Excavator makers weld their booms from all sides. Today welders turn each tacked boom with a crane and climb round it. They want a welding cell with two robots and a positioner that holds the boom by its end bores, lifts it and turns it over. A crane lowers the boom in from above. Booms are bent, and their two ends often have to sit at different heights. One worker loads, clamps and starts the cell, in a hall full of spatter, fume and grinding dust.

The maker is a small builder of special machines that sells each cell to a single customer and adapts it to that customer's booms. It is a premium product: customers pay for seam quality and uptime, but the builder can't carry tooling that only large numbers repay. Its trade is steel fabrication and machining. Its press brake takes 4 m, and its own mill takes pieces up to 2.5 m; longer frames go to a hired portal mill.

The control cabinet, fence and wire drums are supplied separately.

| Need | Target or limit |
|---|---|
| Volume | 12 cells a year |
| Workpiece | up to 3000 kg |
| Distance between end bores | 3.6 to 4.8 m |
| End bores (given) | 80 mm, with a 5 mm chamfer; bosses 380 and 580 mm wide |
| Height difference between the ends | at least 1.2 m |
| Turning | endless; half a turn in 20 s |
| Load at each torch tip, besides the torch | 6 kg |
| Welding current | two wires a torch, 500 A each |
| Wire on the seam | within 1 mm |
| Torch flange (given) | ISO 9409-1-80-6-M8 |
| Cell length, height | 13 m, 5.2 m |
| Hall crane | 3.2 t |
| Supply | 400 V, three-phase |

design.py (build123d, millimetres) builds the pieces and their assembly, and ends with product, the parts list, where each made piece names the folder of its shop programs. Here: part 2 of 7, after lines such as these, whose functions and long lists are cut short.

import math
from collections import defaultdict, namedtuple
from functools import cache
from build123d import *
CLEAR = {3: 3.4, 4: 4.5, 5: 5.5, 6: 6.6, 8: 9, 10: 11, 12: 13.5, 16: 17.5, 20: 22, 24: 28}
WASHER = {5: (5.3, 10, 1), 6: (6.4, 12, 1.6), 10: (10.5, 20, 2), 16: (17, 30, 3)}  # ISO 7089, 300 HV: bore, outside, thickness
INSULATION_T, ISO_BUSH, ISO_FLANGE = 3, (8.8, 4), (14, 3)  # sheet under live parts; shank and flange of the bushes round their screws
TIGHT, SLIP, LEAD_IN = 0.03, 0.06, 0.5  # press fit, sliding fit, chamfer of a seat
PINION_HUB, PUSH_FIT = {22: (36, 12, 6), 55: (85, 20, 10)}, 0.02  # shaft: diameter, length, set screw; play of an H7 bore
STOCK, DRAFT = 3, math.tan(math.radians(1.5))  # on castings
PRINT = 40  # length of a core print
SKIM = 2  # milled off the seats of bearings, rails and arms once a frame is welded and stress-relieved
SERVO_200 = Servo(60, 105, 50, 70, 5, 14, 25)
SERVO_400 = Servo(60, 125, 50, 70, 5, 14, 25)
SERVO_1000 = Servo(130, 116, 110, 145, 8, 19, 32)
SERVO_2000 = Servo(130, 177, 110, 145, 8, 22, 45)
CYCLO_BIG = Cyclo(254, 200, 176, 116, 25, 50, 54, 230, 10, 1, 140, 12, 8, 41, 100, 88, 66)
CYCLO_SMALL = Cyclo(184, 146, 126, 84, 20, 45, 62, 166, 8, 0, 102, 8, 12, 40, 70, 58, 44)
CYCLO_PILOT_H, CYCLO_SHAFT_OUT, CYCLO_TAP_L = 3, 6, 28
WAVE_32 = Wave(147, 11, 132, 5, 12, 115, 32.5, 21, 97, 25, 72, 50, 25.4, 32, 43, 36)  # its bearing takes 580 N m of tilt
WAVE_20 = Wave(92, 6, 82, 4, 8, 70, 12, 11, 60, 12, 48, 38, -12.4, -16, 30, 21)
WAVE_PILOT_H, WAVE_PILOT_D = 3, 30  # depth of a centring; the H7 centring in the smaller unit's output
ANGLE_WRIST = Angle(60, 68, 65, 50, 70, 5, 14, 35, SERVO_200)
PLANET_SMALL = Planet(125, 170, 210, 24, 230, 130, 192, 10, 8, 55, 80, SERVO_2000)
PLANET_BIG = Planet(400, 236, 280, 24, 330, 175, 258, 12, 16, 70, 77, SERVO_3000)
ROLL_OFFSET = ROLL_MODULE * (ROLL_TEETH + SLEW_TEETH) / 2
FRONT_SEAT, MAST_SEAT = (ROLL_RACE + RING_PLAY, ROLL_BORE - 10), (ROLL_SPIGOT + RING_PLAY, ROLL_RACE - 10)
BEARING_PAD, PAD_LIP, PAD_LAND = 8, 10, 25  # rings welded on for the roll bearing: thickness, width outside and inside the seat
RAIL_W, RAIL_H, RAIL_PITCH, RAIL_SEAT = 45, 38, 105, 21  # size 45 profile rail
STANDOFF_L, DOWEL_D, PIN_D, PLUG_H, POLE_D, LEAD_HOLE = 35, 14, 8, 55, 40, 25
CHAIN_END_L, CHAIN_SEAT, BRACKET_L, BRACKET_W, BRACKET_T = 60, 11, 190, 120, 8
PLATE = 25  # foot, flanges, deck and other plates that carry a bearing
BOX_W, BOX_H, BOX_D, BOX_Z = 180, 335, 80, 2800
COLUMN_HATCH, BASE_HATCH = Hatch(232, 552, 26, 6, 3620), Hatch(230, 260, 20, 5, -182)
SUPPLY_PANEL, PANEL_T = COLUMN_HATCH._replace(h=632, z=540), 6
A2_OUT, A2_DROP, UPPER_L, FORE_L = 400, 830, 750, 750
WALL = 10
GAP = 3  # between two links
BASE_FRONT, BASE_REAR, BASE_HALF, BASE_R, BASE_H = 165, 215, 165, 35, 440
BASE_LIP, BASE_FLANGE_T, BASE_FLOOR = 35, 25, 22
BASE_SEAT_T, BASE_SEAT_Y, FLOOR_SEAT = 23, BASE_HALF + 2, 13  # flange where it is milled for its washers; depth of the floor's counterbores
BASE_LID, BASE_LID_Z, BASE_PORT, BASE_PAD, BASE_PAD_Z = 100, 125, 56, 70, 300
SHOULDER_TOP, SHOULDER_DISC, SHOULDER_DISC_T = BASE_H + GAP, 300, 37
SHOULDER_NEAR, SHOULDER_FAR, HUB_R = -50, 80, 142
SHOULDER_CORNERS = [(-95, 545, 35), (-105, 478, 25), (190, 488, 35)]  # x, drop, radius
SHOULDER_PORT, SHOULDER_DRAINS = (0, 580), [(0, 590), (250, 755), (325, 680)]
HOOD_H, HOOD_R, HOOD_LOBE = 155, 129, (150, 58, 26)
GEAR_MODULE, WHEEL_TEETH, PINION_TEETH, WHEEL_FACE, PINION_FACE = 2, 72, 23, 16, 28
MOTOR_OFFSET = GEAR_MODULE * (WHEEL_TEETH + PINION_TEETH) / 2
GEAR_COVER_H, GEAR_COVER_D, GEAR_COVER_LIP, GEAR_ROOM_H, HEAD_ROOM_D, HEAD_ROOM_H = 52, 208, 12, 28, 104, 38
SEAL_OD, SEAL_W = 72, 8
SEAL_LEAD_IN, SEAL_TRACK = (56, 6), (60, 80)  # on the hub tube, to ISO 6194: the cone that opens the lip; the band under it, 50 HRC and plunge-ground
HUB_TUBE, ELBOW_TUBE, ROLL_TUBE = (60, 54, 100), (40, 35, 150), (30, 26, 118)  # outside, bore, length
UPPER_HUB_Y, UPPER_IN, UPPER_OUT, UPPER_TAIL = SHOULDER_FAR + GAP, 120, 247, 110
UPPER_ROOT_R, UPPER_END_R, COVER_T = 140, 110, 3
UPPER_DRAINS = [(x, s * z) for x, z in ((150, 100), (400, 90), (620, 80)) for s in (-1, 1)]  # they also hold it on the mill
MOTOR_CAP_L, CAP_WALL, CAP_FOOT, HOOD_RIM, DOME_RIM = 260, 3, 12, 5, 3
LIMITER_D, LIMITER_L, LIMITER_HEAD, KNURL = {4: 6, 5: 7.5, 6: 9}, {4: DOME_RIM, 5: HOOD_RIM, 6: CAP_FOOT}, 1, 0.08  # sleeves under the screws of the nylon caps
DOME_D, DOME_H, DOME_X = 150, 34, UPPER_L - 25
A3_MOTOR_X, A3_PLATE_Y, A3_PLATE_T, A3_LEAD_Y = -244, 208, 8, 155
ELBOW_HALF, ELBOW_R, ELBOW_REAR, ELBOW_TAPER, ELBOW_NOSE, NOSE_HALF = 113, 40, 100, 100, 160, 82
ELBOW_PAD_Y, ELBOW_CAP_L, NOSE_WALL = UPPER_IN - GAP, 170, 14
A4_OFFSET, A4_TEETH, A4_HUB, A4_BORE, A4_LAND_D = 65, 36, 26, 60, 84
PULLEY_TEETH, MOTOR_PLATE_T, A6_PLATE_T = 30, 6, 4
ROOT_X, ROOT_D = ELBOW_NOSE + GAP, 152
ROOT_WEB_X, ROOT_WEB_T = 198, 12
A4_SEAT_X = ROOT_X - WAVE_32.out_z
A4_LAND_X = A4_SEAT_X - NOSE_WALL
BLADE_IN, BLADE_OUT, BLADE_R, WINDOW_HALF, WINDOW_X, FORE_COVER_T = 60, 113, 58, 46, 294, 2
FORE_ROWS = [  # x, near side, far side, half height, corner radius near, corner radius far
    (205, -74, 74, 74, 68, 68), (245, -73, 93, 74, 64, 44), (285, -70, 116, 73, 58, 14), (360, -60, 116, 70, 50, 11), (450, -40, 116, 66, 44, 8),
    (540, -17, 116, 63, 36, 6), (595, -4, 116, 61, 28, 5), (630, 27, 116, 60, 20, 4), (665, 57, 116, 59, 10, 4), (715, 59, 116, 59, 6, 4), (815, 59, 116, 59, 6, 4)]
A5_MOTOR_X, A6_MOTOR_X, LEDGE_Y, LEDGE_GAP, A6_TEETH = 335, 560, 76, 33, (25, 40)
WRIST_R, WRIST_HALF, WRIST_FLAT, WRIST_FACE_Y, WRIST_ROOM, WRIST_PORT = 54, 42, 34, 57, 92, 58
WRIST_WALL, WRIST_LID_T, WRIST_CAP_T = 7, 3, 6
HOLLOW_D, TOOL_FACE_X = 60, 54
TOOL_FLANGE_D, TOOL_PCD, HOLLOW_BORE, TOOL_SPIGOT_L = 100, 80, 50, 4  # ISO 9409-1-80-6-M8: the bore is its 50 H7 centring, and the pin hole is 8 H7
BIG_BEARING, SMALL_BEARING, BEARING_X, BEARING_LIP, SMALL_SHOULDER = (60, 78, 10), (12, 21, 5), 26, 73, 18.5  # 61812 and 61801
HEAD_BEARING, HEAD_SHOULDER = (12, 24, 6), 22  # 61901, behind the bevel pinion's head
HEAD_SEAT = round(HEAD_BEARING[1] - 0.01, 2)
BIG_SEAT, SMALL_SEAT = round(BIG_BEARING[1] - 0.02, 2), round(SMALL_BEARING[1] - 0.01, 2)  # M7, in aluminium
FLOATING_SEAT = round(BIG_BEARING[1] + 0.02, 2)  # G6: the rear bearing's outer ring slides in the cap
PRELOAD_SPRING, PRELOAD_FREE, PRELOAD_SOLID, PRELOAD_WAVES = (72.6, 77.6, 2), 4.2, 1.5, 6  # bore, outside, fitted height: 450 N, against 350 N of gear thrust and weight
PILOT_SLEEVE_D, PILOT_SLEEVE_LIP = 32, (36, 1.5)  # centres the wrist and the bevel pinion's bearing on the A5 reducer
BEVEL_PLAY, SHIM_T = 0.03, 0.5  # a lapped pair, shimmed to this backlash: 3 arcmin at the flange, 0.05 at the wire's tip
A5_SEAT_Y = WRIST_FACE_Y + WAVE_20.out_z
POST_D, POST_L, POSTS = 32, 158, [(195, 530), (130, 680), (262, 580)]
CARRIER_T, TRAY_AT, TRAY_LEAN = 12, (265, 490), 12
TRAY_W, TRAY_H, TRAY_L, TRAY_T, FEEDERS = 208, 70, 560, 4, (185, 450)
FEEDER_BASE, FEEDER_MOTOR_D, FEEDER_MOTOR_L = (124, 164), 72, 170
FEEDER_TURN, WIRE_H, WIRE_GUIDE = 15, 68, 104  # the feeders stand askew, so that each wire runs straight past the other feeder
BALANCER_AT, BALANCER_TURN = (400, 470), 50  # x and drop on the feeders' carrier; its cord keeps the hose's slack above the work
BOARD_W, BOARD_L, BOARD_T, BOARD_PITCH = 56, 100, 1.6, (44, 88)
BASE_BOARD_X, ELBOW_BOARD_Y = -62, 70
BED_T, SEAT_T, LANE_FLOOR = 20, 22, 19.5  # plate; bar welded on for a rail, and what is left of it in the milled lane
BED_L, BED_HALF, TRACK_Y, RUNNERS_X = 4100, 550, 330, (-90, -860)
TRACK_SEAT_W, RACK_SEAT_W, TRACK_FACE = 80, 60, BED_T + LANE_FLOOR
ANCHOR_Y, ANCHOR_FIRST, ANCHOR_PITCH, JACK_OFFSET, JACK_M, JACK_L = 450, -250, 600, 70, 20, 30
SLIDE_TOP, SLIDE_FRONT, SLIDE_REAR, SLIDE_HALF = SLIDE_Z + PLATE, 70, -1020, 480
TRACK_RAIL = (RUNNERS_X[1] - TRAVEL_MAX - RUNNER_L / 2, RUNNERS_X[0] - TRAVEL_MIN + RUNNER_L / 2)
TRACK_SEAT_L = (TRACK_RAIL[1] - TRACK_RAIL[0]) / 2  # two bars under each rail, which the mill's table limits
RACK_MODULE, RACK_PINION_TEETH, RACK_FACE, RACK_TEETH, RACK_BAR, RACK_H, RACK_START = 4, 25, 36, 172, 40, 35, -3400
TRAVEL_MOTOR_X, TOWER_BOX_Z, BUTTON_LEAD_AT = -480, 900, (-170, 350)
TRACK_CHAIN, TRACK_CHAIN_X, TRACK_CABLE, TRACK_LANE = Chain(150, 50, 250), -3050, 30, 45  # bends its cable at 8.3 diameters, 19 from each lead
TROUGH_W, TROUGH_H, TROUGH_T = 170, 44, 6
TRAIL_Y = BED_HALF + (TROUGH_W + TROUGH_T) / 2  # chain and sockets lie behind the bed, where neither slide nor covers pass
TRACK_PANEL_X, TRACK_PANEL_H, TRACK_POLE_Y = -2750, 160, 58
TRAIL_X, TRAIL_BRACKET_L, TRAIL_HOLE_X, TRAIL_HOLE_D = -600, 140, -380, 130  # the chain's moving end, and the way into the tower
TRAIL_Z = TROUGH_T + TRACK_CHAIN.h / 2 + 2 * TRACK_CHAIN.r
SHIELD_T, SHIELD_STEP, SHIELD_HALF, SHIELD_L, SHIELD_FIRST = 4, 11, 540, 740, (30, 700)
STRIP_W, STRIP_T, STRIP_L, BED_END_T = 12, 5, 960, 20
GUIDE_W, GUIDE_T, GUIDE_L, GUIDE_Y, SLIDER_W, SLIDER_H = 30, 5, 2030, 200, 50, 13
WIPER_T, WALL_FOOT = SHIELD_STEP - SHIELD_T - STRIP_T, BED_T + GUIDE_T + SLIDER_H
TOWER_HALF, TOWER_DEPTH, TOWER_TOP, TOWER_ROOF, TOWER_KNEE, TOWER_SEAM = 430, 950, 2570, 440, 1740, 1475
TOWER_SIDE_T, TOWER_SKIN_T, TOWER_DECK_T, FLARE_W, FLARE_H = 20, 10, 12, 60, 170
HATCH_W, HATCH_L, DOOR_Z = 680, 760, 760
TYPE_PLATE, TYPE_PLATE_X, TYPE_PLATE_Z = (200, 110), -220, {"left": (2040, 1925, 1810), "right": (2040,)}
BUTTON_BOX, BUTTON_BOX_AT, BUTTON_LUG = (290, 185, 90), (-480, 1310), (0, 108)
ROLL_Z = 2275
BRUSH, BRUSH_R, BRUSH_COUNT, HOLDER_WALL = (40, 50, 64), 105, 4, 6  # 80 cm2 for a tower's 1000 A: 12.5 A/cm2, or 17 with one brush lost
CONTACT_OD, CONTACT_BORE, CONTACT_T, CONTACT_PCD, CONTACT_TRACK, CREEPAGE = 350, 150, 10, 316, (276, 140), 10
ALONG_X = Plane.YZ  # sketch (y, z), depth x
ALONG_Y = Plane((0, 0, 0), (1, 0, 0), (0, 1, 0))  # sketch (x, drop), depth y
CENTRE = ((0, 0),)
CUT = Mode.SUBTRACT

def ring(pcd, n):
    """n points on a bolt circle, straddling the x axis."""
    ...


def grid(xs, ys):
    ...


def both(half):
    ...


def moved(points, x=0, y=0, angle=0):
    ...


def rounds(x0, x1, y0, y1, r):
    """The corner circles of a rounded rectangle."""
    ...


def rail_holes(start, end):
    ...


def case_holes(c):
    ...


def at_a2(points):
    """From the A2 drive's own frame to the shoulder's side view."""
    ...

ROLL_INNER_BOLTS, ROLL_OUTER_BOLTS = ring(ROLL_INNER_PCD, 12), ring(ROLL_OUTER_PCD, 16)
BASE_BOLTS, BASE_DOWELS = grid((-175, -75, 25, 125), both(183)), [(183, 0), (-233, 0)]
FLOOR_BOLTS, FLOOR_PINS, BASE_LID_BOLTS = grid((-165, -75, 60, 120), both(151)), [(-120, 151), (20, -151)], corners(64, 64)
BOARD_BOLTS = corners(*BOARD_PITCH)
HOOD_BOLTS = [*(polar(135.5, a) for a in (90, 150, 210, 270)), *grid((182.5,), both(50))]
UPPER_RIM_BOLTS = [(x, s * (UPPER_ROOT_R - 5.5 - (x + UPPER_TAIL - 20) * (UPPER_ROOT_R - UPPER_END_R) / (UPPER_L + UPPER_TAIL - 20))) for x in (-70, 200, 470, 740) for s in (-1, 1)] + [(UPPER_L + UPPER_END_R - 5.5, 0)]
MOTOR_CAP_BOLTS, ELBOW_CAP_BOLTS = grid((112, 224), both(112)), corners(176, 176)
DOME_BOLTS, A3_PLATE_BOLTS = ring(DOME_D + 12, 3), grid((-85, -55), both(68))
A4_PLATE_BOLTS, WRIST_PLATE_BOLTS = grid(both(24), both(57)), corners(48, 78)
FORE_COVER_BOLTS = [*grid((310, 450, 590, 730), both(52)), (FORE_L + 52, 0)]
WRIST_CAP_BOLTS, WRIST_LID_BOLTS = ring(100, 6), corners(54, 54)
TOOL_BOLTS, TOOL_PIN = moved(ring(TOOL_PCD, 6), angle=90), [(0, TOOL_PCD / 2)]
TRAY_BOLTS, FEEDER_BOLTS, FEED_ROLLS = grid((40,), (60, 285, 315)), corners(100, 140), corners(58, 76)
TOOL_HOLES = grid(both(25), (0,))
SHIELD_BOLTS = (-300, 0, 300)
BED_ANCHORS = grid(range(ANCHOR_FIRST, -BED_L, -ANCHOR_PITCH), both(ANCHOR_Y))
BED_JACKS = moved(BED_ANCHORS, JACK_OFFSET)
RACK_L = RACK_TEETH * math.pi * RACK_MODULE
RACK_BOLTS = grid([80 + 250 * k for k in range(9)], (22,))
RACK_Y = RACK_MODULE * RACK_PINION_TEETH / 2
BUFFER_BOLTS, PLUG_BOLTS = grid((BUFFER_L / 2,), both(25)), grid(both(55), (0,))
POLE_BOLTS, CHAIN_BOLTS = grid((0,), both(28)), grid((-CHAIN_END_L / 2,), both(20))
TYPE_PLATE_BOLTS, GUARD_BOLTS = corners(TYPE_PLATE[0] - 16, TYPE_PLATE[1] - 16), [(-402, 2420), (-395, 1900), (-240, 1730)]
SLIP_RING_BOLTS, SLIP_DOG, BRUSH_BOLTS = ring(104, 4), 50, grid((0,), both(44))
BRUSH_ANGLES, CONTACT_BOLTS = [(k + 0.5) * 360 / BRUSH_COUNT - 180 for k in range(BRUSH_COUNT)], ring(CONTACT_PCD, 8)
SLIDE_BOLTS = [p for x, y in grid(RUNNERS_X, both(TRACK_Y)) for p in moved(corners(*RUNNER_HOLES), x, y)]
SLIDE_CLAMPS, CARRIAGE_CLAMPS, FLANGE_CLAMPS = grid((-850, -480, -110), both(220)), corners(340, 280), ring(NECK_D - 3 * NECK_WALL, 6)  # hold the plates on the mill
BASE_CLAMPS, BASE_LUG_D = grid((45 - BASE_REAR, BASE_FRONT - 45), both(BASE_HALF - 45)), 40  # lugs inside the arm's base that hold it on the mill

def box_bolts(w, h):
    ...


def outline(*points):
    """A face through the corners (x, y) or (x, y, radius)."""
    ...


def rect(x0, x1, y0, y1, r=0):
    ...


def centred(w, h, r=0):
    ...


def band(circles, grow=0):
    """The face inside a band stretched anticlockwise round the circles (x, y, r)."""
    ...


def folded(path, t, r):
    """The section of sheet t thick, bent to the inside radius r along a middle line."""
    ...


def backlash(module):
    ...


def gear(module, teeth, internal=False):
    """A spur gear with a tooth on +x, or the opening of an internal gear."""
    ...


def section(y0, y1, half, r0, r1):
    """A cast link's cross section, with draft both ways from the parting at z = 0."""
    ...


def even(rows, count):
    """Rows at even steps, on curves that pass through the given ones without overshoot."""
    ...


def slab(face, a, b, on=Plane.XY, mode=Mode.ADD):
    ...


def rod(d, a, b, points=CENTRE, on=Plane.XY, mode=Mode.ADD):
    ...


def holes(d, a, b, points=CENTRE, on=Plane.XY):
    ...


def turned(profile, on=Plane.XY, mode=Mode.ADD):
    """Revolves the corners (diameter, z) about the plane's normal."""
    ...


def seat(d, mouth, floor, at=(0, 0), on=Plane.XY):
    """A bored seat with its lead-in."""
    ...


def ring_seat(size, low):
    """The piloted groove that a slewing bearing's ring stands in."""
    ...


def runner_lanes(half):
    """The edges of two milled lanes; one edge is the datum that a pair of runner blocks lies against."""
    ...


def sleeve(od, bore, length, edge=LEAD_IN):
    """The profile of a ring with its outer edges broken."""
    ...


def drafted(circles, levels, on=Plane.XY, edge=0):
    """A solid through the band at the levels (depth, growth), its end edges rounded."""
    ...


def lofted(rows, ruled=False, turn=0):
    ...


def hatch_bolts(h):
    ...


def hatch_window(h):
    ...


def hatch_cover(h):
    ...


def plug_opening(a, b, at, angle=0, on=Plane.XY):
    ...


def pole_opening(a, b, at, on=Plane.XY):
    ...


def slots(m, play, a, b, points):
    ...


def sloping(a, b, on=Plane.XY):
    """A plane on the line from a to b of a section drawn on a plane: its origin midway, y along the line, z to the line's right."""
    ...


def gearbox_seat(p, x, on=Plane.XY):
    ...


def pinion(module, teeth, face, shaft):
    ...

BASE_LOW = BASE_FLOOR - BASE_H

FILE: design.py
def base_plan(grow):
    """The base from above, with draft both ways from the parting at y = 0."""
    return section(-BASE_REAR - grow, BASE_FRONT + grow, BASE_HALF + grow, *[max(BASE_R + grow / 2, 20)] * 2)


@cache
def base_blank():
    with BuildPart() as blank:
        slab(base_plan(0), BASE_LOW - STOCK, 0)
        slab(base_plan(BASE_LIP), -BASE_FLANGE_T, STOCK)
        add(drafted(moved(rounds(*both(BASE_LID / 2 + 3), *both(BASE_LID / 2 + 3), 22), y=-BASE_LID_Z), [(BASE_FRONT - 5, 1), (BASE_FRONT + 4, 0)], ALONG_X))
        add(drafted(moved(rounds(*both(BASE_PAD / 2), *both(BASE_PAD / 2), 6), y=-BASE_PAD_Z), [(BASE_FRONT - 5, 1), (BASE_FRONT + 2, 0)], ALONG_X))
        add(drafted(moved(rounds(*both(BASE_HATCH.w / 2), *both(BASE_HATCH.h / 2), 16), y=BASE_HATCH.z), [(-BASE_REAR - 4, 0), (6 - BASE_REAR, 1)], ALONG_X))
    return blank.part


@cache
def base_core():
    with BuildPart() as core:
        steps = [(BASE_LOW - PRINT, -28), (BASE_LOW + 30, -28), (BASE_LOW + 70, -WALL), (-60, -WALL), (-BASE_FLANGE_T, -20), (PRINT, -20)]
        loft([Plane.XY.offset(z) * base_plan(grow) for z, grow in steps], ruled=True)
        rod(BASE_LUG_D, BASE_LOW - STOCK, BASE_LOW + 20, BASE_CLAMPS, mode=CUT)
        rod(BASE_PORT, 0, BASE_FRONT + PRINT, [(0, -BASE_LID_Z)], ALONG_X)
        slab(hatch_window(BASE_HATCH), -BASE_REAR - PRINT, 0, ALONG_X)  # for the A1 motor and the brake board
    return core.part


def make_arm_base():
    with BuildPart() as base:
        add(base_blank())
        add(base_core(), mode=CUT)
        slab(centred(600, 600), BASE_LOW, 0, mode=Mode.INTERSECT)
        for s in (-1, 1):
            slab(rect(-300, 300, *sorted((s * BASE_SEAT_Y, s * 300))), -BASE_FLANGE_T, -BASE_SEAT_T, mode=CUT)
        holes(CLEAR[16], -BASE_FLANGE_T, 0, BASE_BOLTS)
        holes(DOWEL_D - TIGHT, -BASE_FLANGE_T, 0, BASE_DOWELS)
        holes(10, BASE_LOW, BASE_LOW + 23, FLOOR_BOLTS)
        holes(PIN_D + PUSH_FIT, BASE_LOW, BASE_LOW + 16, FLOOR_PINS)
        holes(CLEAR[6], BASE_LOW, BASE_LOW + 20, BASE_CLAMPS)
        holes(5, BASE_FRONT - 15, BASE_FRONT + 4, moved(BASE_LID_BOLTS, y=-BASE_LID_Z), ALONG_X)
        holes(BASE_HATCH.m, -BASE_REAR - 4, 20 - BASE_REAR, moved(hatch_bolts(BASE_HATCH), y=BASE_HATCH.z), ALONG_X)
    return base.part


def make_base_floor():
    with BuildPart() as floor:
        slab(base_plan(0), 0, BASE_FLOOR)
        seat(CYCLO_BIG.body, BASE_FLOOR, 0)
        holes(CYCLO_BIG.m, 0, BASE_FLOOR, moved(case_holes(CYCLO_BIG), angle=180))
        holes(CLEAR[10], 0, BASE_FLOOR, FLOOR_BOLTS)
        holes(WASHER[10][1] + 1, 0, FLOOR_SEAT, FLOOR_BOLTS)
        holes(PIN_D - TIGHT, 0, BASE_FLOOR, FLOOR_PINS)
    return floor.part


def make_base_hatch():
    return hatch_cover(BASE_HATCH)


def make_base_lid():
    with BuildPart() as lid:
        slab(centred(BASE_LID - 16, BASE_LID - 16, 16), 0, COVER_T)
        rod(36, 0, COVER_T, BASE_LID_BOLTS)
        holes(CLEAR[5], 0, COVER_T, BASE_LID_BOLTS)
    return lid.part


# ---------------------------------------------------------------- spur stage of A1 and A2
def make_gear_cover():
    c, motor = CYCLO_BIG, SERVO_2000
    with BuildPart() as cover:
        rod(GEAR_COVER_D, GEAR_COVER_LIP, GEAR_COVER_H)
        slab(rect(0, MOTOR_OFFSET + motor.flange / 2, *both(motor.flange / 2), 12), GEAR_COVER_LIP, GEAR_COVER_H)
        fillet(cover.edges().filter_by(Axis.Z).filter_by(lambda e: abs(math.hypot(e.center().X, e.center().Y) - GEAR_COVER_D / 2) < 0.1 and e.center().X > 0), 10.5)
        rod(c.od, 0, GEAR_COVER_LIP)
        seat(c.body, 0, c.end - c.back + 1)
        holes(GEAR_MODULE * (WHEEL_TEETH + 5), 0, GEAR_ROOM_H)
        holes(HEAD_ROOM_D, 0, HEAD_ROOM_H)
        holes(GEAR_MODULE * (PINION_TEETH + 4), 0, GEAR_COVER_H, [(MOTOR_OFFSET, 0)])
        seat(motor.pilot, GEAR_COVER_H, GEAR_COVER_H - 5, (MOTOR_OFFSET, 0))
        seat(HUB_TUBE[0], GEAR_COVER_H, HEAD_ROOM_H)
        holes(CLEAR[c.m], 0, GEAR_COVER_LIP, case_holes(c))
        holes(motor.m, GEAR_COVER_H - 17, GEAR_COVER_H, moved(ring(motor.pcd, 4), MOTOR_OFFSET))
        holes(4, GEAR_COVER_H - 8, GEAR_COVER_H, moved(BOARD_BOLTS, BASE_BOARD_X))
    return cover.part


def make_centre_wheel():
    with BuildPart() as wheel:
        slab(gear(GEAR_MODULE, WHEEL_TEETH), 0, WHEEL_FACE)
        holes(SEAL_OD, 0, WHEEL_FACE)
        holes(CLEAR[5], 0, WHEEL_FACE, ring(CYCLO_BIG.shaft_pcd, 6))
    return wheel.part


def make_motor_pinion():
    return pinion(GEAR_MODULE, PINION_TEETH, PINION_FACE, SERVO_2000.shaft)


def tube_profile(od, bore, length):
    return sleeve(od + (3 if od > 50 else 2) * TIGHT, bore, length)


def cable_tube(size):
    with BuildPart() as tube:
        turned(tube_profile(*size))
    return tube.part


def hub_tube_profile():
    mouth, _, (od, _), *rest = tube_profile(*HUB_TUBE)
    return [mouth, (SEAL_LEAD_IN[0], 0), (od, SEAL_LEAD_IN[1]), *rest]


def make_hub_tube():
    with BuildPart() as tube:
        turned(hub_tube_profile())
    return tube.part


def make_elbow_tube():
    return cable_tube(ELBOW_TUBE)


def make_roll_tube():
    return cable_tube(ROLL_TUBE)


def make_brake_board():
    with BuildPart() as board:
        slab(centred(BOARD_W, BOARD_L), 0, BOARD_T)
        holes(4.3, 0, BOARD_T, BOARD_BOLTS)
    return board.part


# ---------------------------------------------------------------- shoulder
SHOULDER_SIDE = [*SHOULDER_CORNERS, (A2_OUT, A2_DROP, HUB_R + 4)]
HOOD_PLAN = [(0, 0, HOOD_R), (HOOD_LOBE[0], -HOOD_LOBE[1], HOOD_LOBE[2]), HOOD_LOBE]
A2_SEAT_Y = UPPER_HUB_Y - CYCLO_BIG.seat


@cache
def shoulder_blank():
    with BuildPart() as blank:
        add(drafted(SHOULDER_SIDE, [(SHOULDER_NEAR + 4, -1), (0, 0), (SHOULDER_FAR, -2)], ALONG_Y, 6))
        turned([(0, STOCK), (SHOULDER_DISC, STOCK), (SHOULDER_DISC, -20), (SHOULDER_DISC - 60, -SHOULDER_DISC_T), (0, -SHOULDER_DISC_T - 4)], Plane.XY.offset(-SHOULDER_TOP))
        add(drafted(at_a2(HOOD_PLAN), [(SHOULDER_NEAR - STOCK, 13), (SHOULDER_NEAR + 12, 13.5)], ALONG_Y))
        rod(POST_D + 6, SHOULDER_NEAR - STOCK, 0, POSTS, ALONG_Y)
    return blank.part


@cache
def shoulder_core():
    with BuildPart() as core:
        add(drafted(SHOULDER_SIDE, [(SHOULDER_NEAR + 4 + WALL, -13), (0, -12), (SHOULDER_FAR - WALL, -14)], ALONG_Y, 4))
        split(bisect_by=Plane.XY.offset(-SHOULDER_TOP - SHOULDER_DISC_T), keep=Keep.BOTTOM)
        rod(2 * HUB_R, A2_SEAT_Y - STOCK, SHOULDER_FAR, at_a2(CENTRE), ALONG_Y, CUT)
        rod(POST_D, SHOULDER_NEAR, SHOULDER_NEAR + 24, POSTS, ALONG_Y, CUT)
        slab(band(at_a2(HOOD_PLAN)), SHOULDER_NEAR - PRINT, 0, ALONG_Y)
        rod(CYCLO_BIG.body - 2 * STOCK, 0, SHOULDER_FAR + PRINT, at_a2(CENTRE), ALONG_Y)
        rod(64, -SHOULDER_TOP - 60, PRINT - SHOULDER_TOP)
        rod(70, SHOULDER_NEAR - PRINT, 0, [SHOULDER_PORT], ALONG_Y)
    return core.part


def make_shoulder():
    c = CYCLO_BIG
    with BuildPart() as shoulder:
        add(shoulder_blank())
        add(shoulder_core(), mode=CUT)
        split(bisect_by=Plane.XY.offset(-SHOULDER_TOP), keep=Keep.BOTTOM)
        seat(c.pilot, -SHOULDER_TOP, -SHOULDER_TOP - CYCLO_PILOT_H - 1)
        holes(c.out_m, -SHOULDER_TOP, -SHOULDER_TOP - CYCLO_TAP_L, ring(c.out_pcd, c.out_n))
        slab(rect(0, 600, SHOULDER_TOP + 55, 1000), SHOULDER_NEAR - 2 * STOCK, SHOULDER_NEAR, ALONG_Y, CUT)
        holes(c.od + 2, A2_SEAT_Y - 2 * STOCK, A2_SEAT_Y, at_a2(CENTRE), ALONG_Y)
        seat(c.body, A2_SEAT_Y, SHOULDER_FAR, (A2_OUT, A2_DROP), ALONG_Y)
        holes(c.m, A2_SEAT_Y, SHOULDER_FAR, at_a2(case_holes(c)), ALONG_Y)
        holes(5, SHOULDER_NEAR, SHOULDER_NEAR + 13, at_a2(HOOD_BOLTS), ALONG_Y)
        holes(12, SHOULDER_NEAR, SHOULDER_NEAR + 24, POSTS, ALONG_Y)
        holes(CLEAR[6], 0, SHOULDER_FAR, SHOULDER_DRAINS, ALONG_Y)
    return shoulder.part


def make_motor_hood():
    with BuildPart() as hood:
        add(drafted(HOOD_PLAN, [(-HOOD_H, -6), (0, 0)], edge=14))
        slab(band(HOOD_PLAN, 12.5), -HOOD_RIM, 0)
        add(drafted(HOOD_PLAN, [(CAP_WALL - HOOD_H, -6 - CAP_WALL), (0, -CAP_WALL)], edge=11), mode=CUT)
        holes(LIMITER_D[5], -HOOD_RIM, 0, HOOD_BOLTS)
    return hood.part


TRAY_FOLD = ([(-TRAY_W / 2, TRAY_H), (-TRAY_W / 2, 0), (TRAY_W / 2, 0), (TRAY_W / 2, TRAY_H)], TRAY_T, 6)
CARRIER_BOLTS = moved(TRAY_BOLTS, *TRAY_AT, -TRAY_LEAN)
BALANCER_BOLTS = moved(TOOL_HOLES, *BALANCER_AT, BALANCER_TURN)


def make_feeder_carrier():
    with BuildPart() as carrier:
        slab(band([(*BALANCER_AT, 40), *[(*p, 24) for p in (CARRIER_BOLTS[2], POSTS[1], POSTS[0])]]), 0, CARRIER_T)
        holes(CLEAR[6], 0, CARRIER_T, BALANCER_BOLTS)
        holes(CLEAR[10], 0, CARRIER_T, POSTS)
        holes(8, 0, CARRIER_T, CARRIER_BOLTS)
    return carrier.part


def make_feeder_tray():
    with BuildPart() as tray:
        slab(folded(*TRAY_FOLD), 0, TRAY_L)
        holes(CLEAR[8], 0, TRAY_W, TRAY_BOLTS, ALONG_X)
        holes(22, -TRAY_W, 0, TRAY_BOLTS, ALONG_X)  # way in for the driver
        for z in FEEDERS:
            holes(FEEDER_MOTOR_D + 12, *both(TRAY_T), [(0, z)], Plane.XZ)
            holes(CLEAR[8], *both(TRAY_T), moved(FEEDER_BOLTS, 0, z, -FEEDER_TURN), Plane.XZ)
    return tray.part


def make_feeder_pad():
    with BuildPart() as pad:  # keeps a live feeder off the tray, and so off the other wire's circuit
        slab(centred(*[side + 2 * CREEPAGE for side in FEEDER_BASE], 12), 0, INSULATION_T)
        holes(FEEDER_MOTOR_D + 2, 0, INSULATION_T)
        holes(CLEAR[6], 0, INSULATION_T, FEEDER_BOLTS)
    return pad.part


# ---------------------------------------------------------------- upper arm
def upper_side(tail, r=20):
    return [(r - tail, UPPER_ROOT_R - r, r), (r - tail, r - UPPER_ROOT_R, r), (UPPER_L, 0, UPPER_END_R)]


@cache
def upper_arm_blank():
    side = upper_side(UPPER_TAIL + 2 * STOCK)
    with BuildPart() as blank:
        add(drafted(side, [(UPPER_IN, -2.5), (UPPER_OUT + STOCK, 0)], ALONG_Y, 10))
        add(drafted([*side[:2], (0, 0, UPPER_ROOT_R - 4)], [(UPPER_HUB_Y + GAP, -4), (UPPER_IN + 12, -3)], ALONG_Y, 5))
        rod(CYCLO_BIG.out, UPPER_HUB_Y - STOCK, UPPER_IN, on=ALONG_Y)
    return blank.part


@cache
def upper_arm_core():
    with BuildPart() as core:
        add(drafted(upper_side(UPPER_TAIL - 6, 24), [(UPPER_IN + WALL, -13.5), (UPPER_OUT + PRINT, -10.5)], ALONG_Y, 5))
        rod(2 * UPPER_END_R, UPPER_IN, ELBOW_PAD_Y + CYCLO_SMALL.seat + STOCK, [(UPPER_L, 0)], ALONG_Y, CUT)
        for s in (-1, 1):  # ledges for the motor plate
            slab(rect(-UPPER_TAIL - 20, -40, *sorted((s * 54, s * 82)), 10), UPPER_IN, A3_PLATE_Y + STOCK, ALONG_Y, CUT)
        rod(80, UPPER_HUB_Y - PRINT, UPPER_IN + 2 * WALL, on=ALONG_Y)
        rod(CYCLO_SMALL.body - 2 * STOCK, UPPER_IN - PRINT, UPPER_OUT, [(UPPER_L, 0)], ALONG_Y)
    return core.part


def a3_ledges():
    return rect(-UPPER_TAIL - 30, -30, *both(86), 10)


def make_upper_arm():
    big, small, a3_seat = CYCLO_BIG, CYCLO_SMALL, ELBOW_PAD_Y + CYCLO_SMALL.seat
    with BuildPart() as arm:
        add(upper_arm_blank())
        add(upper_arm_core(), mode=CUT)
        slab(rect(-UPPER_TAIL, 900, -200, 200), UPPER_HUB_Y, UPPER_OUT, ALONG_Y, Mode.INTERSECT)
        slab(a3_ledges(), A3_PLATE_Y, UPPER_OUT, ALONG_Y, CUT)
        seat(big.pilot, UPPER_HUB_Y, UPPER_HUB_Y + CYCLO_PILOT_H + 1, on=ALONG_Y)
        holes(big.out_m, UPPER_HUB_Y, UPPER_HUB_Y + CYCLO_TAP_L, ring(big.out_pcd, big.out_n), ALONG_Y)
        holes(small.od + 2, a3_seat, a3_seat + 2 * STOCK, [(UPPER_L, 0)], ALONG_Y)
        seat(small.body, a3_seat, UPPER_IN, (UPPER_L, 0), ALONG_Y)
        holes(small.m, UPPER_IN, a3_seat, moved(case_holes(small), UPPER_L), ALONG_Y)
        holes(8, A3_PLATE_Y - 20, A3_PLATE_Y, A3_PLATE_BOLTS, ALONG_Y)
        holes(5, UPPER_OUT - 11, UPPER_OUT, UPPER_RIM_BOLTS, ALONG_Y)
        holes(CLEAR[6], UPPER_IN, UPPER_IN + WALL, UPPER_DRAINS, ALONG_Y)
        holes(6, -UPPER_TAIL, 20 - UPPER_TAIL, MOTOR_CAP_BOLTS, ALONG_X)
        holes(LEAD_HOLE, -UPPER_TAIL, 25 - UPPER_TAIL, [(A3_LEAD_Y, 0)], ALONG_X)  # A3 motor cable
    return arm.part


def make_upper_arm_cover():
    with BuildPart() as cover:
        slab(band(upper_side(UPPER_TAIL)), 0, COVER_T)
        holes(CLEAR[5], 0, COVER_T, UPPER_RIM_BOLTS)
        holes(DOME_D - 2 * CAP_WALL, 0, COVER_T, [(DOME_X, 0)])
        holes(CLEAR[4], 0, COVER_T, moved(DOME_BOLTS, DOME_X))
    return cover.part


def make_cable_dome():
    with BuildPart() as dome:
        rod(DOME_D, 0, DOME_H)
        fillet(dome.edges().sort_by(Axis.Z)[-1], 22)
        offset(amount=-CAP_WALL, openings=dome.faces().sort_by(Axis.Z)[0])
        turned(sleeve(DOME_D + 24, DOME_D - 2 * CAP_WALL, DOME_RIM))
        holes(LIMITER_D[4], 0, DOME_RIM, DOME_BOLTS)
    return dome.part


def cap(plan, length, edge, bolts, middle):
    """A thin cap that opens at z = 0, with a groove down each corner to its screw."""
    grooves = [[(x, y, 8), (x + math.copysign(30, x - middle), y + math.copysign(30, y), 8)] for x, y in bolts]
    with BuildPart(mode=Mode.PRIVATE) as room:
        add(drafted(plan, [(CAP_WALL - length, -2 - CAP_WALL), (0, -CAP_WALL)], edge=edge - CAP_WALL))
        for groove in grooves:
            slab(band(groove, CAP_WALL), -length, 0, mode=CUT)
    with BuildPart() as shell:
        add(drafted(plan, [(-length, -2), (0, 0)], edge=edge))
        add(room.part, mode=CUT)
        for groove in grooves:
            slab(band(groove), -length, -CAP_FOOT, mode=CUT)
        holes(LIMITER_D[6], -CAP_FOOT, 0, bolts)
    return shell.part


def make_motor_cap():
    return cap(rounds(UPPER_HUB_Y + GAP, UPPER_OUT + COVER_T, *both(UPPER_ROOT_R - 3), 22), MOTOR_CAP_L, 16, MOTOR_CAP_BOLTS, UPPER_IN + 40)


def motor_plate(face, t, drive, bolts, m, through=False):
    """A plate for one motor or gearhead, slotted to tension its belt."""
    with BuildPart() as plate:
        slab(face, 0, t)
        holes(drive.pilot + 0.5, 0, t)
        holes(CLEAR[drive.m] if through else drive.m, 0, t, ring(drive.pcd, 4))
        slots(m, 2, 0, t, bolts)
    return plate.part


def make_a3_motor_plate():
    return motor_plate(rect(-72, -38 - A3_MOTOR_X, -82, 82, 10), A3_PLATE_T, SERVO_1000, moved(A3_PLATE_BOLTS, -A3_MOTOR_X), 8)


# ---------------------------------------------------------------- elbow
def square_row(x, half, r):
    return x, -half, half, half, r, r


@cache
def elbow_blank():
    with BuildPart() as blank:
        add(lofted([square_row(-ELBOW_REAR - STOCK, ELBOW_HALF, ELBOW_R), square_row(ELBOW_TAPER, ELBOW_HALF, ELBOW_R), square_row(ELBOW_NOSE + STOCK, NOSE_HALF, NOSE_HALF - 8)], ruled=True, turn=90))
        rod(CYCLO_SMALL.out + 8, 0, ELBOW_PAD_Y + STOCK, on=ALONG_Y)
    return blank.part


@cache
def elbow_core():
    inside = ELBOW_HALF - 8
    with BuildPart() as core:
        add(lofted([square_row(14 - ELBOW_REAR, inside, ELBOW_R - 8), square_row(ELBOW_TAPER - 2, inside, ELBOW_R - 8), square_row(A4_LAND_X - STOCK, inside - 11, ELBOW_R + 4)], ruled=True, turn=90))
        rod(CYCLO_SMALL.out, ELBOW_PAD_Y - 22, ELBOW_PAD_Y, on=ALONG_Y, mode=CUT)
        slab(rect(-98, 41, -74, 74, 16), -ELBOW_REAR - PRINT, 0, ALONG_X)
        rod(A4_BORE - 2 * STOCK, 0, ELBOW_NOSE, on=ALONG_X)
        rod(WAVE_32.od - STOCK, A4_SEAT_X + WAVE_PILOT_H + STOCK, ELBOW_NOSE + PRINT, on=ALONG_X)
    return core.part

def make_elbow():
    c, w = CYCLO_SMALL, WAVE_32
    with BuildPart() as elbow:
        add(elbow_blank())
        add(elbow_core(), mode=CUT)
        slab(rect(-200, ELBOW_PAD_Y, -200, 200), -ELBOW_REAR, ELBOW_NOSE, ALONG_X, Mode.INTERSECT)
        seat(c.pilot, ELBOW_PAD_Y, ELBOW_PAD_Y - CYCLO_PILOT_H - 1, on=ALONG_Y)
        seat(ELBOW_TUBE[0], ELBOW_PAD_Y - CYCLO_PILOT_H - 1, ELBOW_PAD_Y - 22, on=ALONG_Y)
        holes(c.out_m, ELBOW_PAD_Y - 22, ELBOW_PAD_Y, ring(c.out_pcd, c.out_n), ALONG_Y)
        holes(w.od + GAP, A4_SEAT_X + WAVE_PILOT_H, ELBOW_NOSE, on=ALONG_X)
        seat(w.out + PUSH_FIT, A4_SEAT_X + WAVE_PILOT_H, A4_SEAT_X, on=ALONG_X)
        holes(A4_BORE, A4_LAND_X, A4_SEAT_X, on=ALONG_X)
        holes(A4_LAND_D, A4_LAND_X - 2 * STOCK, A4_LAND_X, on=ALONG_X)
        holes(CLEAR[w.m], A4_LAND_X, A4_SEAT_X, ring(w.out_pcd, w.n), ALONG_X)
        holes(4, A4_LAND_X - STOCK, ELBOW_NOSE, A4_PLATE_BOLTS, ALONG_X)
        holes(6, -ELBOW_REAR, 14 - ELBOW_REAR, ELBOW_CAP_BOLTS, ALONG_X)
        holes(4, -ELBOW_REAR, 14 - ELBOW_REAR, moved(BOARD_BOLTS, ELBOW_BOARD_Y), ALONG_X)
    return elbow.part


def make_elbow_cap():
    return cap(rounds(*both(ELBOW_HALF - 1), *both(ELBOW_HALF), ELBOW_R), ELBOW_CAP_L, 18, ELBOW_CAP_BOLTS, 0)


def make_a4_motor_plate():
    near, far = A4_OFFSET - 36, A4_OFFSET + 34
    side = [(-31, -31, 5), (10, -31, 5), (near, -66, 8), (far, -66, 8), (far, -44, 5), (near + 12, -44, 8)]
    fork = outline(*side, *[(x, -y, r) for x, y, r in side[::-1]])
    return motor_plate(fork, MOTOR_PLATE_T, SERVO_400, moved(A4_PLATE_BOLTS, A4_OFFSET), 4)


# ---------------------------------------------------------------- forearm
def fore_window(grow=0):
    return band([(WINDOW_X + 8, WINDOW_HALF - 8, 8), (WINDOW_X + 8, 8 - WINDOW_HALF, 8), (FORE_L, 0, WINDOW_HALF)], grow)


@cache
def forearm_blank():
    with BuildPart() as blank:
        add(lofted(even(FORE_ROWS, 31)))
        slab(band([(0, 0, 250), (FORE_L, 0, BLADE_R)]), -100, 150, ALONG_Y, Mode.INTERSECT)
        turned([(0, ROOT_X - STOCK), (ROOT_D, ROOT_X - STOCK), (ROOT_D, FORE_ROWS[0][0]), (0, FORE_ROWS[0][0])], ALONG_X)
    return blank.part


@cache
def forearm_core():
    rows = [(x, y0 + 8, y1 - 11, half - 8, r0 - 8, max(r1 - 8, 4)) for x, y0, y1, half, r0, r1 in FORE_ROWS[:7]]
    with BuildPart() as core:
        add(lofted(even([(218, -56, 56, 56, 50, 50), *rows[1:], (640, 58, 105, 50, 10, 4)], 36)))
        slab(fore_window(), LEDGE_Y + STOCK, BLADE_OUT + PRINT, ALONG_Y)
        for x, s in grid((A5_MOTOR_X, A6_MOTOR_X), (-1, 1)):
            slab(rect(x - 34, x + 34, *sorted((s * LEDGE_GAP, s * 90)), 5), LEDGE_Y - 11, LEDGE_Y + STOCK, ALONG_Y, CUT)
        rod(100, ROOT_WEB_X + ROOT_WEB_T, 230, on=ALONG_X)
        rod(ROLL_TUBE[0] - 2 * STOCK, ROOT_X, 230, on=ALONG_X)
        rod(WAVE_32.body - 2 * STOCK, ROOT_X - PRINT, ROOT_WEB_X - STOCK, on=ALONG_X)
    return core.part


def wrist_ledges(x):
    return rect(x - 39, x + 39, *both(WINDOW_HALF - 0.5), 5)


def make_forearm():
    w = WAVE_20
    with BuildPart() as arm:
        add(forearm_blank())
        add(forearm_core(), mode=CUT)
        slab(rect(ROOT_X, 900, -100, 100), -100, BLADE_OUT, ALONG_Y, Mode.INTERSECT)
        seat(WAVE_32.body, ROOT_X, ROOT_WEB_X, on=ALONG_X)
        seat(ROLL_TUBE[0], ROOT_WEB_X, ROOT_WEB_X + ROOT_WEB_T, on=ALONG_X)
        holes(WAVE_32.m, ROOT_X, ROOT_X + 17, ring(WAVE_32.pcd, WAVE_32.n), ALONG_X)
        for x in (A5_MOTOR_X, A6_MOTOR_X):
            slab(wrist_ledges(x), LEDGE_Y, LEDGE_Y + 2 * STOCK, ALONG_Y, CUT)
            holes(4, LEDGE_Y - 11, LEDGE_Y, moved(WRIST_PLATE_BOLTS, x), ALONG_Y)
        holes(w.od + 4, BLADE_IN - 5, A5_SEAT_Y, [(FORE_L, 0)], ALONG_Y)
        seat(w.body, A5_SEAT_Y, LEDGE_Y + STOCK, (FORE_L, 0), ALONG_Y)
        holes(4, A5_SEAT_Y, LEDGE_Y + STOCK, moved(ring(w.pcd, w.n), FORE_L), ALONG_Y)
        holes(4, BLADE_OUT - 13, BLADE_OUT, FORE_COVER_BOLTS, ALONG_Y)
    return arm.part


def make_forearm_cover():
    with BuildPart() as cover:
        slab(fore_window(11), 0, FORE_COVER_T)
        holes(CLEAR[4], 0, FORE_COVER_T, FORE_COVER_BOLTS)
    return cover.part


def make_a5_motor_plate():
    return motor_plate(centred(70, 90, 5), MOTOR_PLATE_T, SERVO_200, WRIST_PLATE_BOLTS, 4)


def make_a6_motor_plate():
    return motor_plate(centred(70, 90, 5), A6_PLATE_T, ANGLE_WRIST, WRIST_PLATE_BOLTS, 4, through=True)


# ---------------------------------------------------------------- wrist
BEARING_END = BEARING_X + BIG_BEARING[2]
LOCK_NUT_D, LOCK_NUT_L, LOCK_NUT_PITCH = 80, 11, 2  # KMK 12, in the sizes of DIN 981
LOCK_NUT_X = WRIST_HALF + WRIST_CAP_T + 1
HOLLOW_END = -LOCK_NUT_X - LOCK_NUT_L - 1
NUT_SPACER = sleeve(66, HOLLOW_D + 0.2, LOCK_NUT_X - BEARING_END)
HOLLOW_SHAFT = [(HOLLOW_BORE + 4, HOLLOW_END), (HOLLOW_D - 2, HOLLOW_END), (HOLLOW_D, HOLLOW_END + 1), (HOLLOW_D, BEARING_END), (65, BEARING_END),
                (65, WRIST_HALF + 2), (TOOL_FLANGE_D - 1, WRIST_HALF + 2), (TOOL_FLANGE_D, WRIST_HALF + 2.5), (TOOL_FLANGE_D, TOOL_FACE_X - 0.5), (TOOL_FLANGE_D - 1, TOOL_FACE_X),
                (HOLLOW_BORE + 2 * LEAD_IN, TOOL_FACE_X), (HOLLOW_BORE, TOOL_FACE_X - LEAD_IN), (HOLLOW_BORE, HOLLOW_END + 4)]
CAP_BORE = 70
WRIST_CAP = [(CAP_BORE, -WRIST_CAP_T), (2 * WRIST_R - 2, -WRIST_CAP_T), (2 * WRIST_R, 1 - WRIST_CAP_T), (2 * WRIST_R, 0), (WRIST_ROOM - SLIP, 0), (WRIST_ROOM - SLIP, 14), (WRIST_ROOM - 2, 15),
             (FLOATING_SEAT + 1, 15), (FLOATING_SEAT, 14.5), *[(d, WRIST_HALF - BEARING_END - PRELOAD_SPRING[2]) for d in (FLOATING_SEAT, CAP_BORE)]]
CROWN_HUB, CROWN_KEY_W, CROWN_KEY_FLOOR = 9, 6, HOLLOW_D / 2 - 2
CROWN_KEYWAY = [(0, z, CROWN_KEY_W / 2) for z in (HOLLOW_END - 8, CROWN_HUB - BEARING_X)]
CROWN_SHIM, PINION_SHIM = (HOLLOW_D + 0.2, 64, SHIM_T), (SMALL_BEARING[0] + 0.1, 14.5, SHIM_T)
WRIST_SPACER = sleeve(CROWN_SHIM[1], CROWN_SHIM[0], 2 * BEARING_X - CROWN_HUB - SHIM_T, 0.3)
PINION_SLEEVE = [(HEAD_SEAT + 2 * LEAD_IN, -PILOT_SLEEVE_LIP[1]), (PILOT_SLEEVE_LIP[0], -PILOT_SLEEVE_LIP[1]), (PILOT_SLEEVE_LIP[0], 0), (PILOT_SLEEVE_D + TIGHT, 0), (PILOT_SLEEVE_D + TIGHT, WRIST_WALL - 1.5),
                 (WAVE_PILOT_D - PUSH_FIT, WRIST_WALL - 0.5), (WAVE_PILOT_D - PUSH_FIT, WRIST_WALL + WAVE_PILOT_H - LEAD_IN), (WAVE_PILOT_D - 1, WRIST_WALL + WAVE_PILOT_H),
                 (HEAD_SHOULDER, WRIST_WALL + WAVE_PILOT_H), (HEAD_SHOULDER, HEAD_BEARING[2]), (HEAD_SEAT, HEAD_BEARING[2]), (HEAD_SEAT, LEAD_IN - PILOT_SLEEVE_LIP[1])]


def wrist_section():
    side = [(-WRIST_R, -WRIST_FLAT, 6), (-25, -WRIST_R - 1, 30), (25, -WRIST_R - 1, 30), (WRIST_FACE_Y, -WRIST_FLAT, 6)]
    return outline(*side, *[(y, -z, r) for y, z, r in side[::-1]])


def make_wrist_body():
    with BuildPart() as wrist:
        slab(wrist_section(), *both(WRIST_HALF), ALONG_X)
        seat(WRIST_ROOM, -WRIST_HALF, BEARING_X, on=ALONG_X)
        seat(BIG_SEAT, BEARING_X, BEARING_END, on=ALONG_X)
        holes(BEARING_LIP, BEARING_END, WRIST_HALF, on=ALONG_X)
        holes(WRIST_PORT, -WRIST_R, WRIST_FACE_Y - WRIST_WALL, on=ALONG_Y)
        holes(PILOT_SLEEVE_D, 0, WRIST_FACE_Y, on=ALONG_Y)
        holes(CLEAR[4], 0, WRIST_FACE_Y, ring(WAVE_20.out_pcd, WAVE_20.n), ALONG_Y)
        holes(4, -WRIST_HALF, 8 - WRIST_HALF, WRIST_CAP_BOLTS, ALONG_X)
        holes(4, -WRIST_R, 9 - WRIST_R, WRIST_LID_BOLTS, ALONG_Y)
    return wrist.part


def make_pinion_sleeve():
    with BuildPart() as bush:
        turned(PINION_SLEEVE)
    return bush.part


def make_wrist_lid():
    with BuildPart() as lid:
        slab(centred(68, 66, 6), 0, WRIST_LID_T)
        holes(CLEAR[4], 0, WRIST_LID_T, WRIST_LID_BOLTS)
    return lid.part


def make_wrist_cap():
    with BuildPart() as end:
        turned(WRIST_CAP)
        holes(CLEAR[4], -WRIST_CAP_T, 0, WRIST_CAP_BOLTS)
    return end.part


def make_hollow_shaft():
    with BuildPart() as shaft:
        turned(HOLLOW_SHAFT)
        slab(band(CROWN_KEYWAY), CROWN_KEY_FLOOR, HOLLOW_D, ALONG_X, CUT)
        holes(8, WRIST_HALF, TOOL_FACE_X, TOOL_BOLTS)
        holes(PIN_D + PUSH_FIT, WRIST_HALF, TOOL_FACE_X, TOOL_PIN)
    return shaft.part


def make_wrist_spacer():
    with BuildPart() as spacer:
        turned(WRIST_SPACER)
    return spacer.part


def make_nut_spacer():
    with BuildPart() as spacer:  # carries the lock nut's load through the cap
        turned(NUT_SPACER)
    return spacer.part


# ---------------------------------------------------------------- track
def rail_end_bolts(start, end, y):
    return moved(BUFFER_BOLTS, end, y) + moved(BUFFER_BOLTS, start, y, 180)


def make_bed():
    with BuildPart() as bed:
        slab(rect(-BED_L, 10, *both(BED_HALF), 10), 0, BED_T)
        holes(CLEAR[20], 0, BED_T, grid(rail_holes(*TRACK_RAIL), both(TRACK_Y)) + moved(RACK_BOLTS, RACK_START, RACK_Y))  # room for the taps
        holes(10, 0, BED_T, [p for y in both(TRACK_Y) for p in rail_end_bolts(*TRACK_RAIL, y)])
        holes(CLEAR[24], 0, BED_T, BED_ANCHORS)
        holes(JACK_M, 0, BED_T, BED_JACKS)
    return bed.part


RAIL_LANE, RACK_LANE = (-RAIL_W / 2, RAIL_W / 2 + 4), (-RACK_MODULE - 4, RACK_BAR - RACK_MODULE)  # a rail lies against its lane's first edge, the rack against the second


def make_track_seat():
    with BuildPart() as bar:
        slab(centred(TRACK_SEAT_L, TRACK_SEAT_W), 0, SEAT_T)
        slab(rect(*both(TRACK_SEAT_L / 2), *RAIL_LANE), LANE_FLOOR, SEAT_T, mode=CUT)
        holes(12, 0, LANE_FLOOR, grid(rail_holes(*both(TRACK_SEAT_L / 2)), (0,)))
    return bar.part


def make_rack_seat():
    with BuildPart() as bar:
        slab(rect(0, math.floor(RACK_L), -RACK_MODULE, RACK_SEAT_W - RACK_MODULE), 0, SEAT_T)
        slab(rect(0, RACK_L, *RACK_LANE), LANE_FLOOR, SEAT_T, mode=CUT)
        holes(10, 0, LANE_FLOOR, RACK_BOLTS)
    return bar.part


TROUGH_FOLD = ([(-TROUGH_W / 2, TROUGH_H), (-TROUGH_W / 2, -TROUGH_T / 2), (TROUGH_W / 2, -TROUGH_T / 2), (TROUGH_W / 2, TROUGH_H)], TROUGH_T, TROUGH_T)


def make_chain_trough():
    with BuildPart() as trough:
        slab(folded(*TROUGH_FOLD), TRACK_CHAIN_X - TRACK_PANEL_X, TRACK_CHAIN_X + BED_L)
        holes(5, -TROUGH_T, 0, moved(CHAIN_BOLTS, angle=-90), ALONG_Y)
    return trough.part


def make_track_panel():
    with BuildPart() as panel:
        slab(centred(TROUGH_W + TROUGH_T, TRACK_PANEL_H), 0, PANEL_T)
        plug_opening(0, PANEL_T, (0, 0), 90)
        for y in both(TRACK_POLE_Y):
            pole_opening(0, PANEL_T, (y, 0))
    return panel.part


def shield_top(k):
    return SLIDE_TOP + SHIELD_T - k * SHIELD_STEP


def make_bed_end():
    top = shield_top(3) - SHIELD_T - BED_T
    with BuildPart() as end:
        slab(rect(*both(SHIELD_HALF - 3 * SHIELD_STEP - 8), 0, top), 0, BED_END_T)
        holes(6, top - 12, top, grid(SHIELD_BOLTS, (-BED_END_T / 2,)), ALONG_Y)
    return end.part


def make_rack():
    m, lean = RACK_MODULE, math.tan(math.radians(20))
    half = (math.pi * m / 2 + backlash(m)) / 2
    gap = [(-half - m * lean, -m), (1.25 * m * lean - half, 1.25 * m), (half - 1.25 * m * lean, 1.25 * m), (half + m * lean, -m)]
    with BuildPart() as rack:
        slab(outline((0, -m), *[p for k in range(RACK_TEETH) for p in moved(gap, (k + 0.5) * math.pi * m)], (RACK_L, -m), (RACK_L, RACK_BAR - m), (0, RACK_BAR - m)), 0, RACK_H)
        holes(CLEAR[10], 0, RACK_H, RACK_BOLTS)
    return rack.part


def make_rack_pinion():
    return pinion(RACK_MODULE, RACK_PINION_TEETH, RACK_FACE, PLANET_SMALL.shaft)


def shield_fold(k):
    """Telescopic cover k, counted from the tower; the first hangs on the slide, two run on sliders, and the last stands on the bed."""
    half, top, low = SHIELD_HALF - k * SHIELD_STEP - SHIELD_T / 2, shield_top(k) - SHIELD_T / 2, BED_T + (2 if k < 3 else 0)
    return [(-half, low), (-half, top), (half, top), (half, low)], SHIELD_T, SHIELD_T


def shield(k, start, end, screws_at=None):
    with BuildPart() as cover:
        slab(folded(*shield_fold(k)), start, end)
        if screws_at:
            holes(CLEAR[6], BED_T, SLIDE_TOP + SHIELD_T, grid(SHIELD_BOLTS, (-screws_at,)), ALONG_Y)
    return cover.part


def make_first_track_cover():
    return shield(0, *SHIELD_FIRST, SLIDE_FRONT - 20)


def make_second_track_cover():
    return shield(1, 0, SHIELD_L)


def make_third_track_cover():
    return shield(2, 0, SHIELD_L)


def make_last_track_cover():
    return shield(3, 0, SHIELD_L, SHIELD_L - BED_END_T / 2)


def make_catch_strip():
    with BuildPart() as strip:
        slab(rect(0, STRIP_W, *both(STRIP_L / 2)), 0, STRIP_T)
    return strip.part


def make_guide_strip():
    with BuildPart() as strip:
        slab(rect(-GUIDE_L, 0, *both(GUIDE_W / 2)), 0, GUIDE_T)
        holes(14, 0, GUIDE_T, grid(range(-40, -GUIDE_L, -325), (0,)))  # for plug welds, dressed flush
    return strip.part


def shield_wall(k):
    """The rear wall that carries a moving cover, notched over rails, buffers, anchors and rack"""
    notches = [*[(y, TRACK_SEAT_W + 8, TRACK_FACE + RAIL_H + 4) for y in both(TRACK_Y)], *[(y, 52, 55) for y in both(ANCHOR_Y)], (RACK_Y - RACK_MODULE + RACK_SEAT_W / 2, RACK_SEAT_W + 8, TRACK_FACE + RACK_H + 13)]
    with BuildPart() as wall:
        slab(rect(*both(SHIELD_HALF - k * SHIELD_STEP - 2 * SHIELD_T), WALL_FOOT, shield_top(k) - SHIELD_T), 0, STRIP_W)
        for y, w, top in notches:
            slab(rect(y - w / 2, y + w / 2, 0, top, 4), 0, STRIP_W, mode=CUT)
        holes(5, WALL_FOOT, WALL_FOOT + 12, grid(both(GUIDE_Y), (-STRIP_W / 2,)), ALONG_Y)
    return wall.part


def make_second_cover_wall():
    return shield_wall(1)


def make_third_cover_wall():
    return shield_wall(2)


# ---------------------------------------------------------------- tower
TOWER_INSIDE = TOWER_HALF - TOWER_SIDE_T
TOWER_PATH = [(-PLATE, TOWER_TOP - 9), (5 - TOWER_ROOF, TOWER_TOP - 9), (9 - TOWER_DEPTH, TOWER_KNEE - 3), (9 - TOWER_DEPTH, SLIDE_TOP)]
TOWER_FOLD = (TOWER_PATH, TOWER_SKIN_T, 15)
TOWER_HATCHES = [sloping(*TOWER_PATH[1:3]), sloping((TOWER_PATH[3][0], DOOR_Z + 1), (TOWER_PATH[3][0], DOOR_Z - 1))]
ROLL_FACE = Plane((0, ROLL_Z, 0), (0, -1, 0), (0, 0, 1))


def make_tower_slide():
    with BuildPart() as slide:
        slab(rect(SLIDE_REAR, SLIDE_FRONT, *both(SLIDE_HALF), 10), 0, PLATE)
        for lane in runner_lanes(TRACK_Y):
            slab(rect(SLIDE_REAR, SLIDE_FRONT, *lane), 0, SKIM, mode=CUT)
        holes(CLEAR[12], 0, PLATE, SLIDE_BOLTS)
        holes(CLEAR[6], 0, PLATE, SLIDE_CLAMPS)
        gearbox_seat(PLANET_SMALL, TRAVEL_MOTOR_X)
        holes(6, 0, PLATE, grid((SLIDE_FRONT - 20,), SHIELD_BOLTS))
    return slide.part


def make_tower_front():
    with BuildPart() as front:
        slab(rect(*both(TOWER_HALF), SLIDE_TOP, TOWER_TOP), 0, PLATE)
        holes(CLEAR[16], 0, PLATE, ROLL_INNER_BOLTS, ROLL_FACE)
        gearbox_seat(PLANET_BIG, ROLL_OFFSET, ROLL_FACE)
        holes(84, 0, PLATE, on=ROLL_FACE)
        holes(6, 0, PLATE, SLIP_RING_BOLTS + [p for a in BRUSH_ANGLES for p in moved(moved(BRUSH_BOLTS, BRUSH_R), angle=a)], ROLL_FACE)
        for a in BRUSH_ANGLES:
            slab(Rot(0, 0, a) * Pos(BRUSH_R, 0) * centred(*[side + 2 * HOLDER_WALL + 2 for side in BRUSH[:2]], 5), 0, PLATE, ROLL_FACE, CUT)
        holes(8, PLATE - 15, PLATE, GUARD_BOLTS)
        holes(5, 0, 13, moved(box_bolts(BOX_W, BOX_H), y=TOWER_BOX_Z))
    return front.part


def pad_clamps(size):
    return ring(size[1] - PAD_LAND, 8)


def bearing_pad(size, m, bolts):
    pilot, inner = size
    with BuildPart() as pad:
        rod(pilot + 2 * PAD_LIP, 0, BEARING_PAD)
        holes(inner - 2 * PAD_LAND, 0, BEARING_PAD)
        ring_seat(size, BEARING_PAD - SKIM)
        holes(CLEAR[m], 0, BEARING_PAD, bolts)
        holes(CLEAR[6], 0, BEARING_PAD, pad_clamps(size))  # hold it on the mill
    return pad.part


def make_tower_bearing_pad():
    return bearing_pad(FRONT_SEAT, 16, ROLL_INNER_BOLTS)


def make_mast_bearing_pad():
    return bearing_pad(MAST_SEAT, 12, ROLL_OUTER_BOLTS)


def lower_side():
    slab(outline((-PLATE, SLIDE_TOP), (-PLATE, TOWER_SEAM), (-TOWER_DEPTH, TOWER_SEAM), (-TOWER_DEPTH, SLIDE_TOP + FLARE_H, 40), (-TOWER_DEPTH - FLARE_W, SLIDE_TOP)), 0, TOWER_SIDE_T)


def make_tower_lower_side():
    with BuildPart() as side:
        lower_side()
        holes(5, 0, TOWER_SIDE_T, moved([*box_bolts(*BUTTON_BOX[:2]), BUTTON_LUG], *BUTTON_BOX_AT))
    return side.part


def make_tower_entry_side():
    with BuildPart() as side:
        lower_side()
        holes(TRAIL_HOLE_D, 0, TOWER_SIDE_T, [(TRAIL_HOLE_X, TRAIL_Z)])
    return side.part


def make_trail_bracket():
    with BuildPart() as bracket:
        slab(rect(-TRAIL_BRACKET_L, 0, -TROUGH_W / 2, TRAIL_Y - TOWER_HALF), 0, BRACKET_T)
        holes(5, 0, BRACKET_T, CHAIN_BOLTS)
    return bracket.part


def upper_side_wall(plates=()):
    low = TOWER_SEAM + TOWER_DECK_T
    slab(outline((-PLATE, low), (-PLATE, TOWER_TOP), (-TOWER_ROOF, TOWER_TOP, 25), (-TOWER_DEPTH, TOWER_KNEE, 25), (-TOWER_DEPTH, low)), 0, TOWER_SIDE_T)
    for z in plates:
        holes(4, 0, TOWER_SIDE_T, moved(TYPE_PLATE_BOLTS, TYPE_PLATE_X, z))


def make_tower_upper_side():
    with BuildPart() as side:
        upper_side_wall()
    return side.part
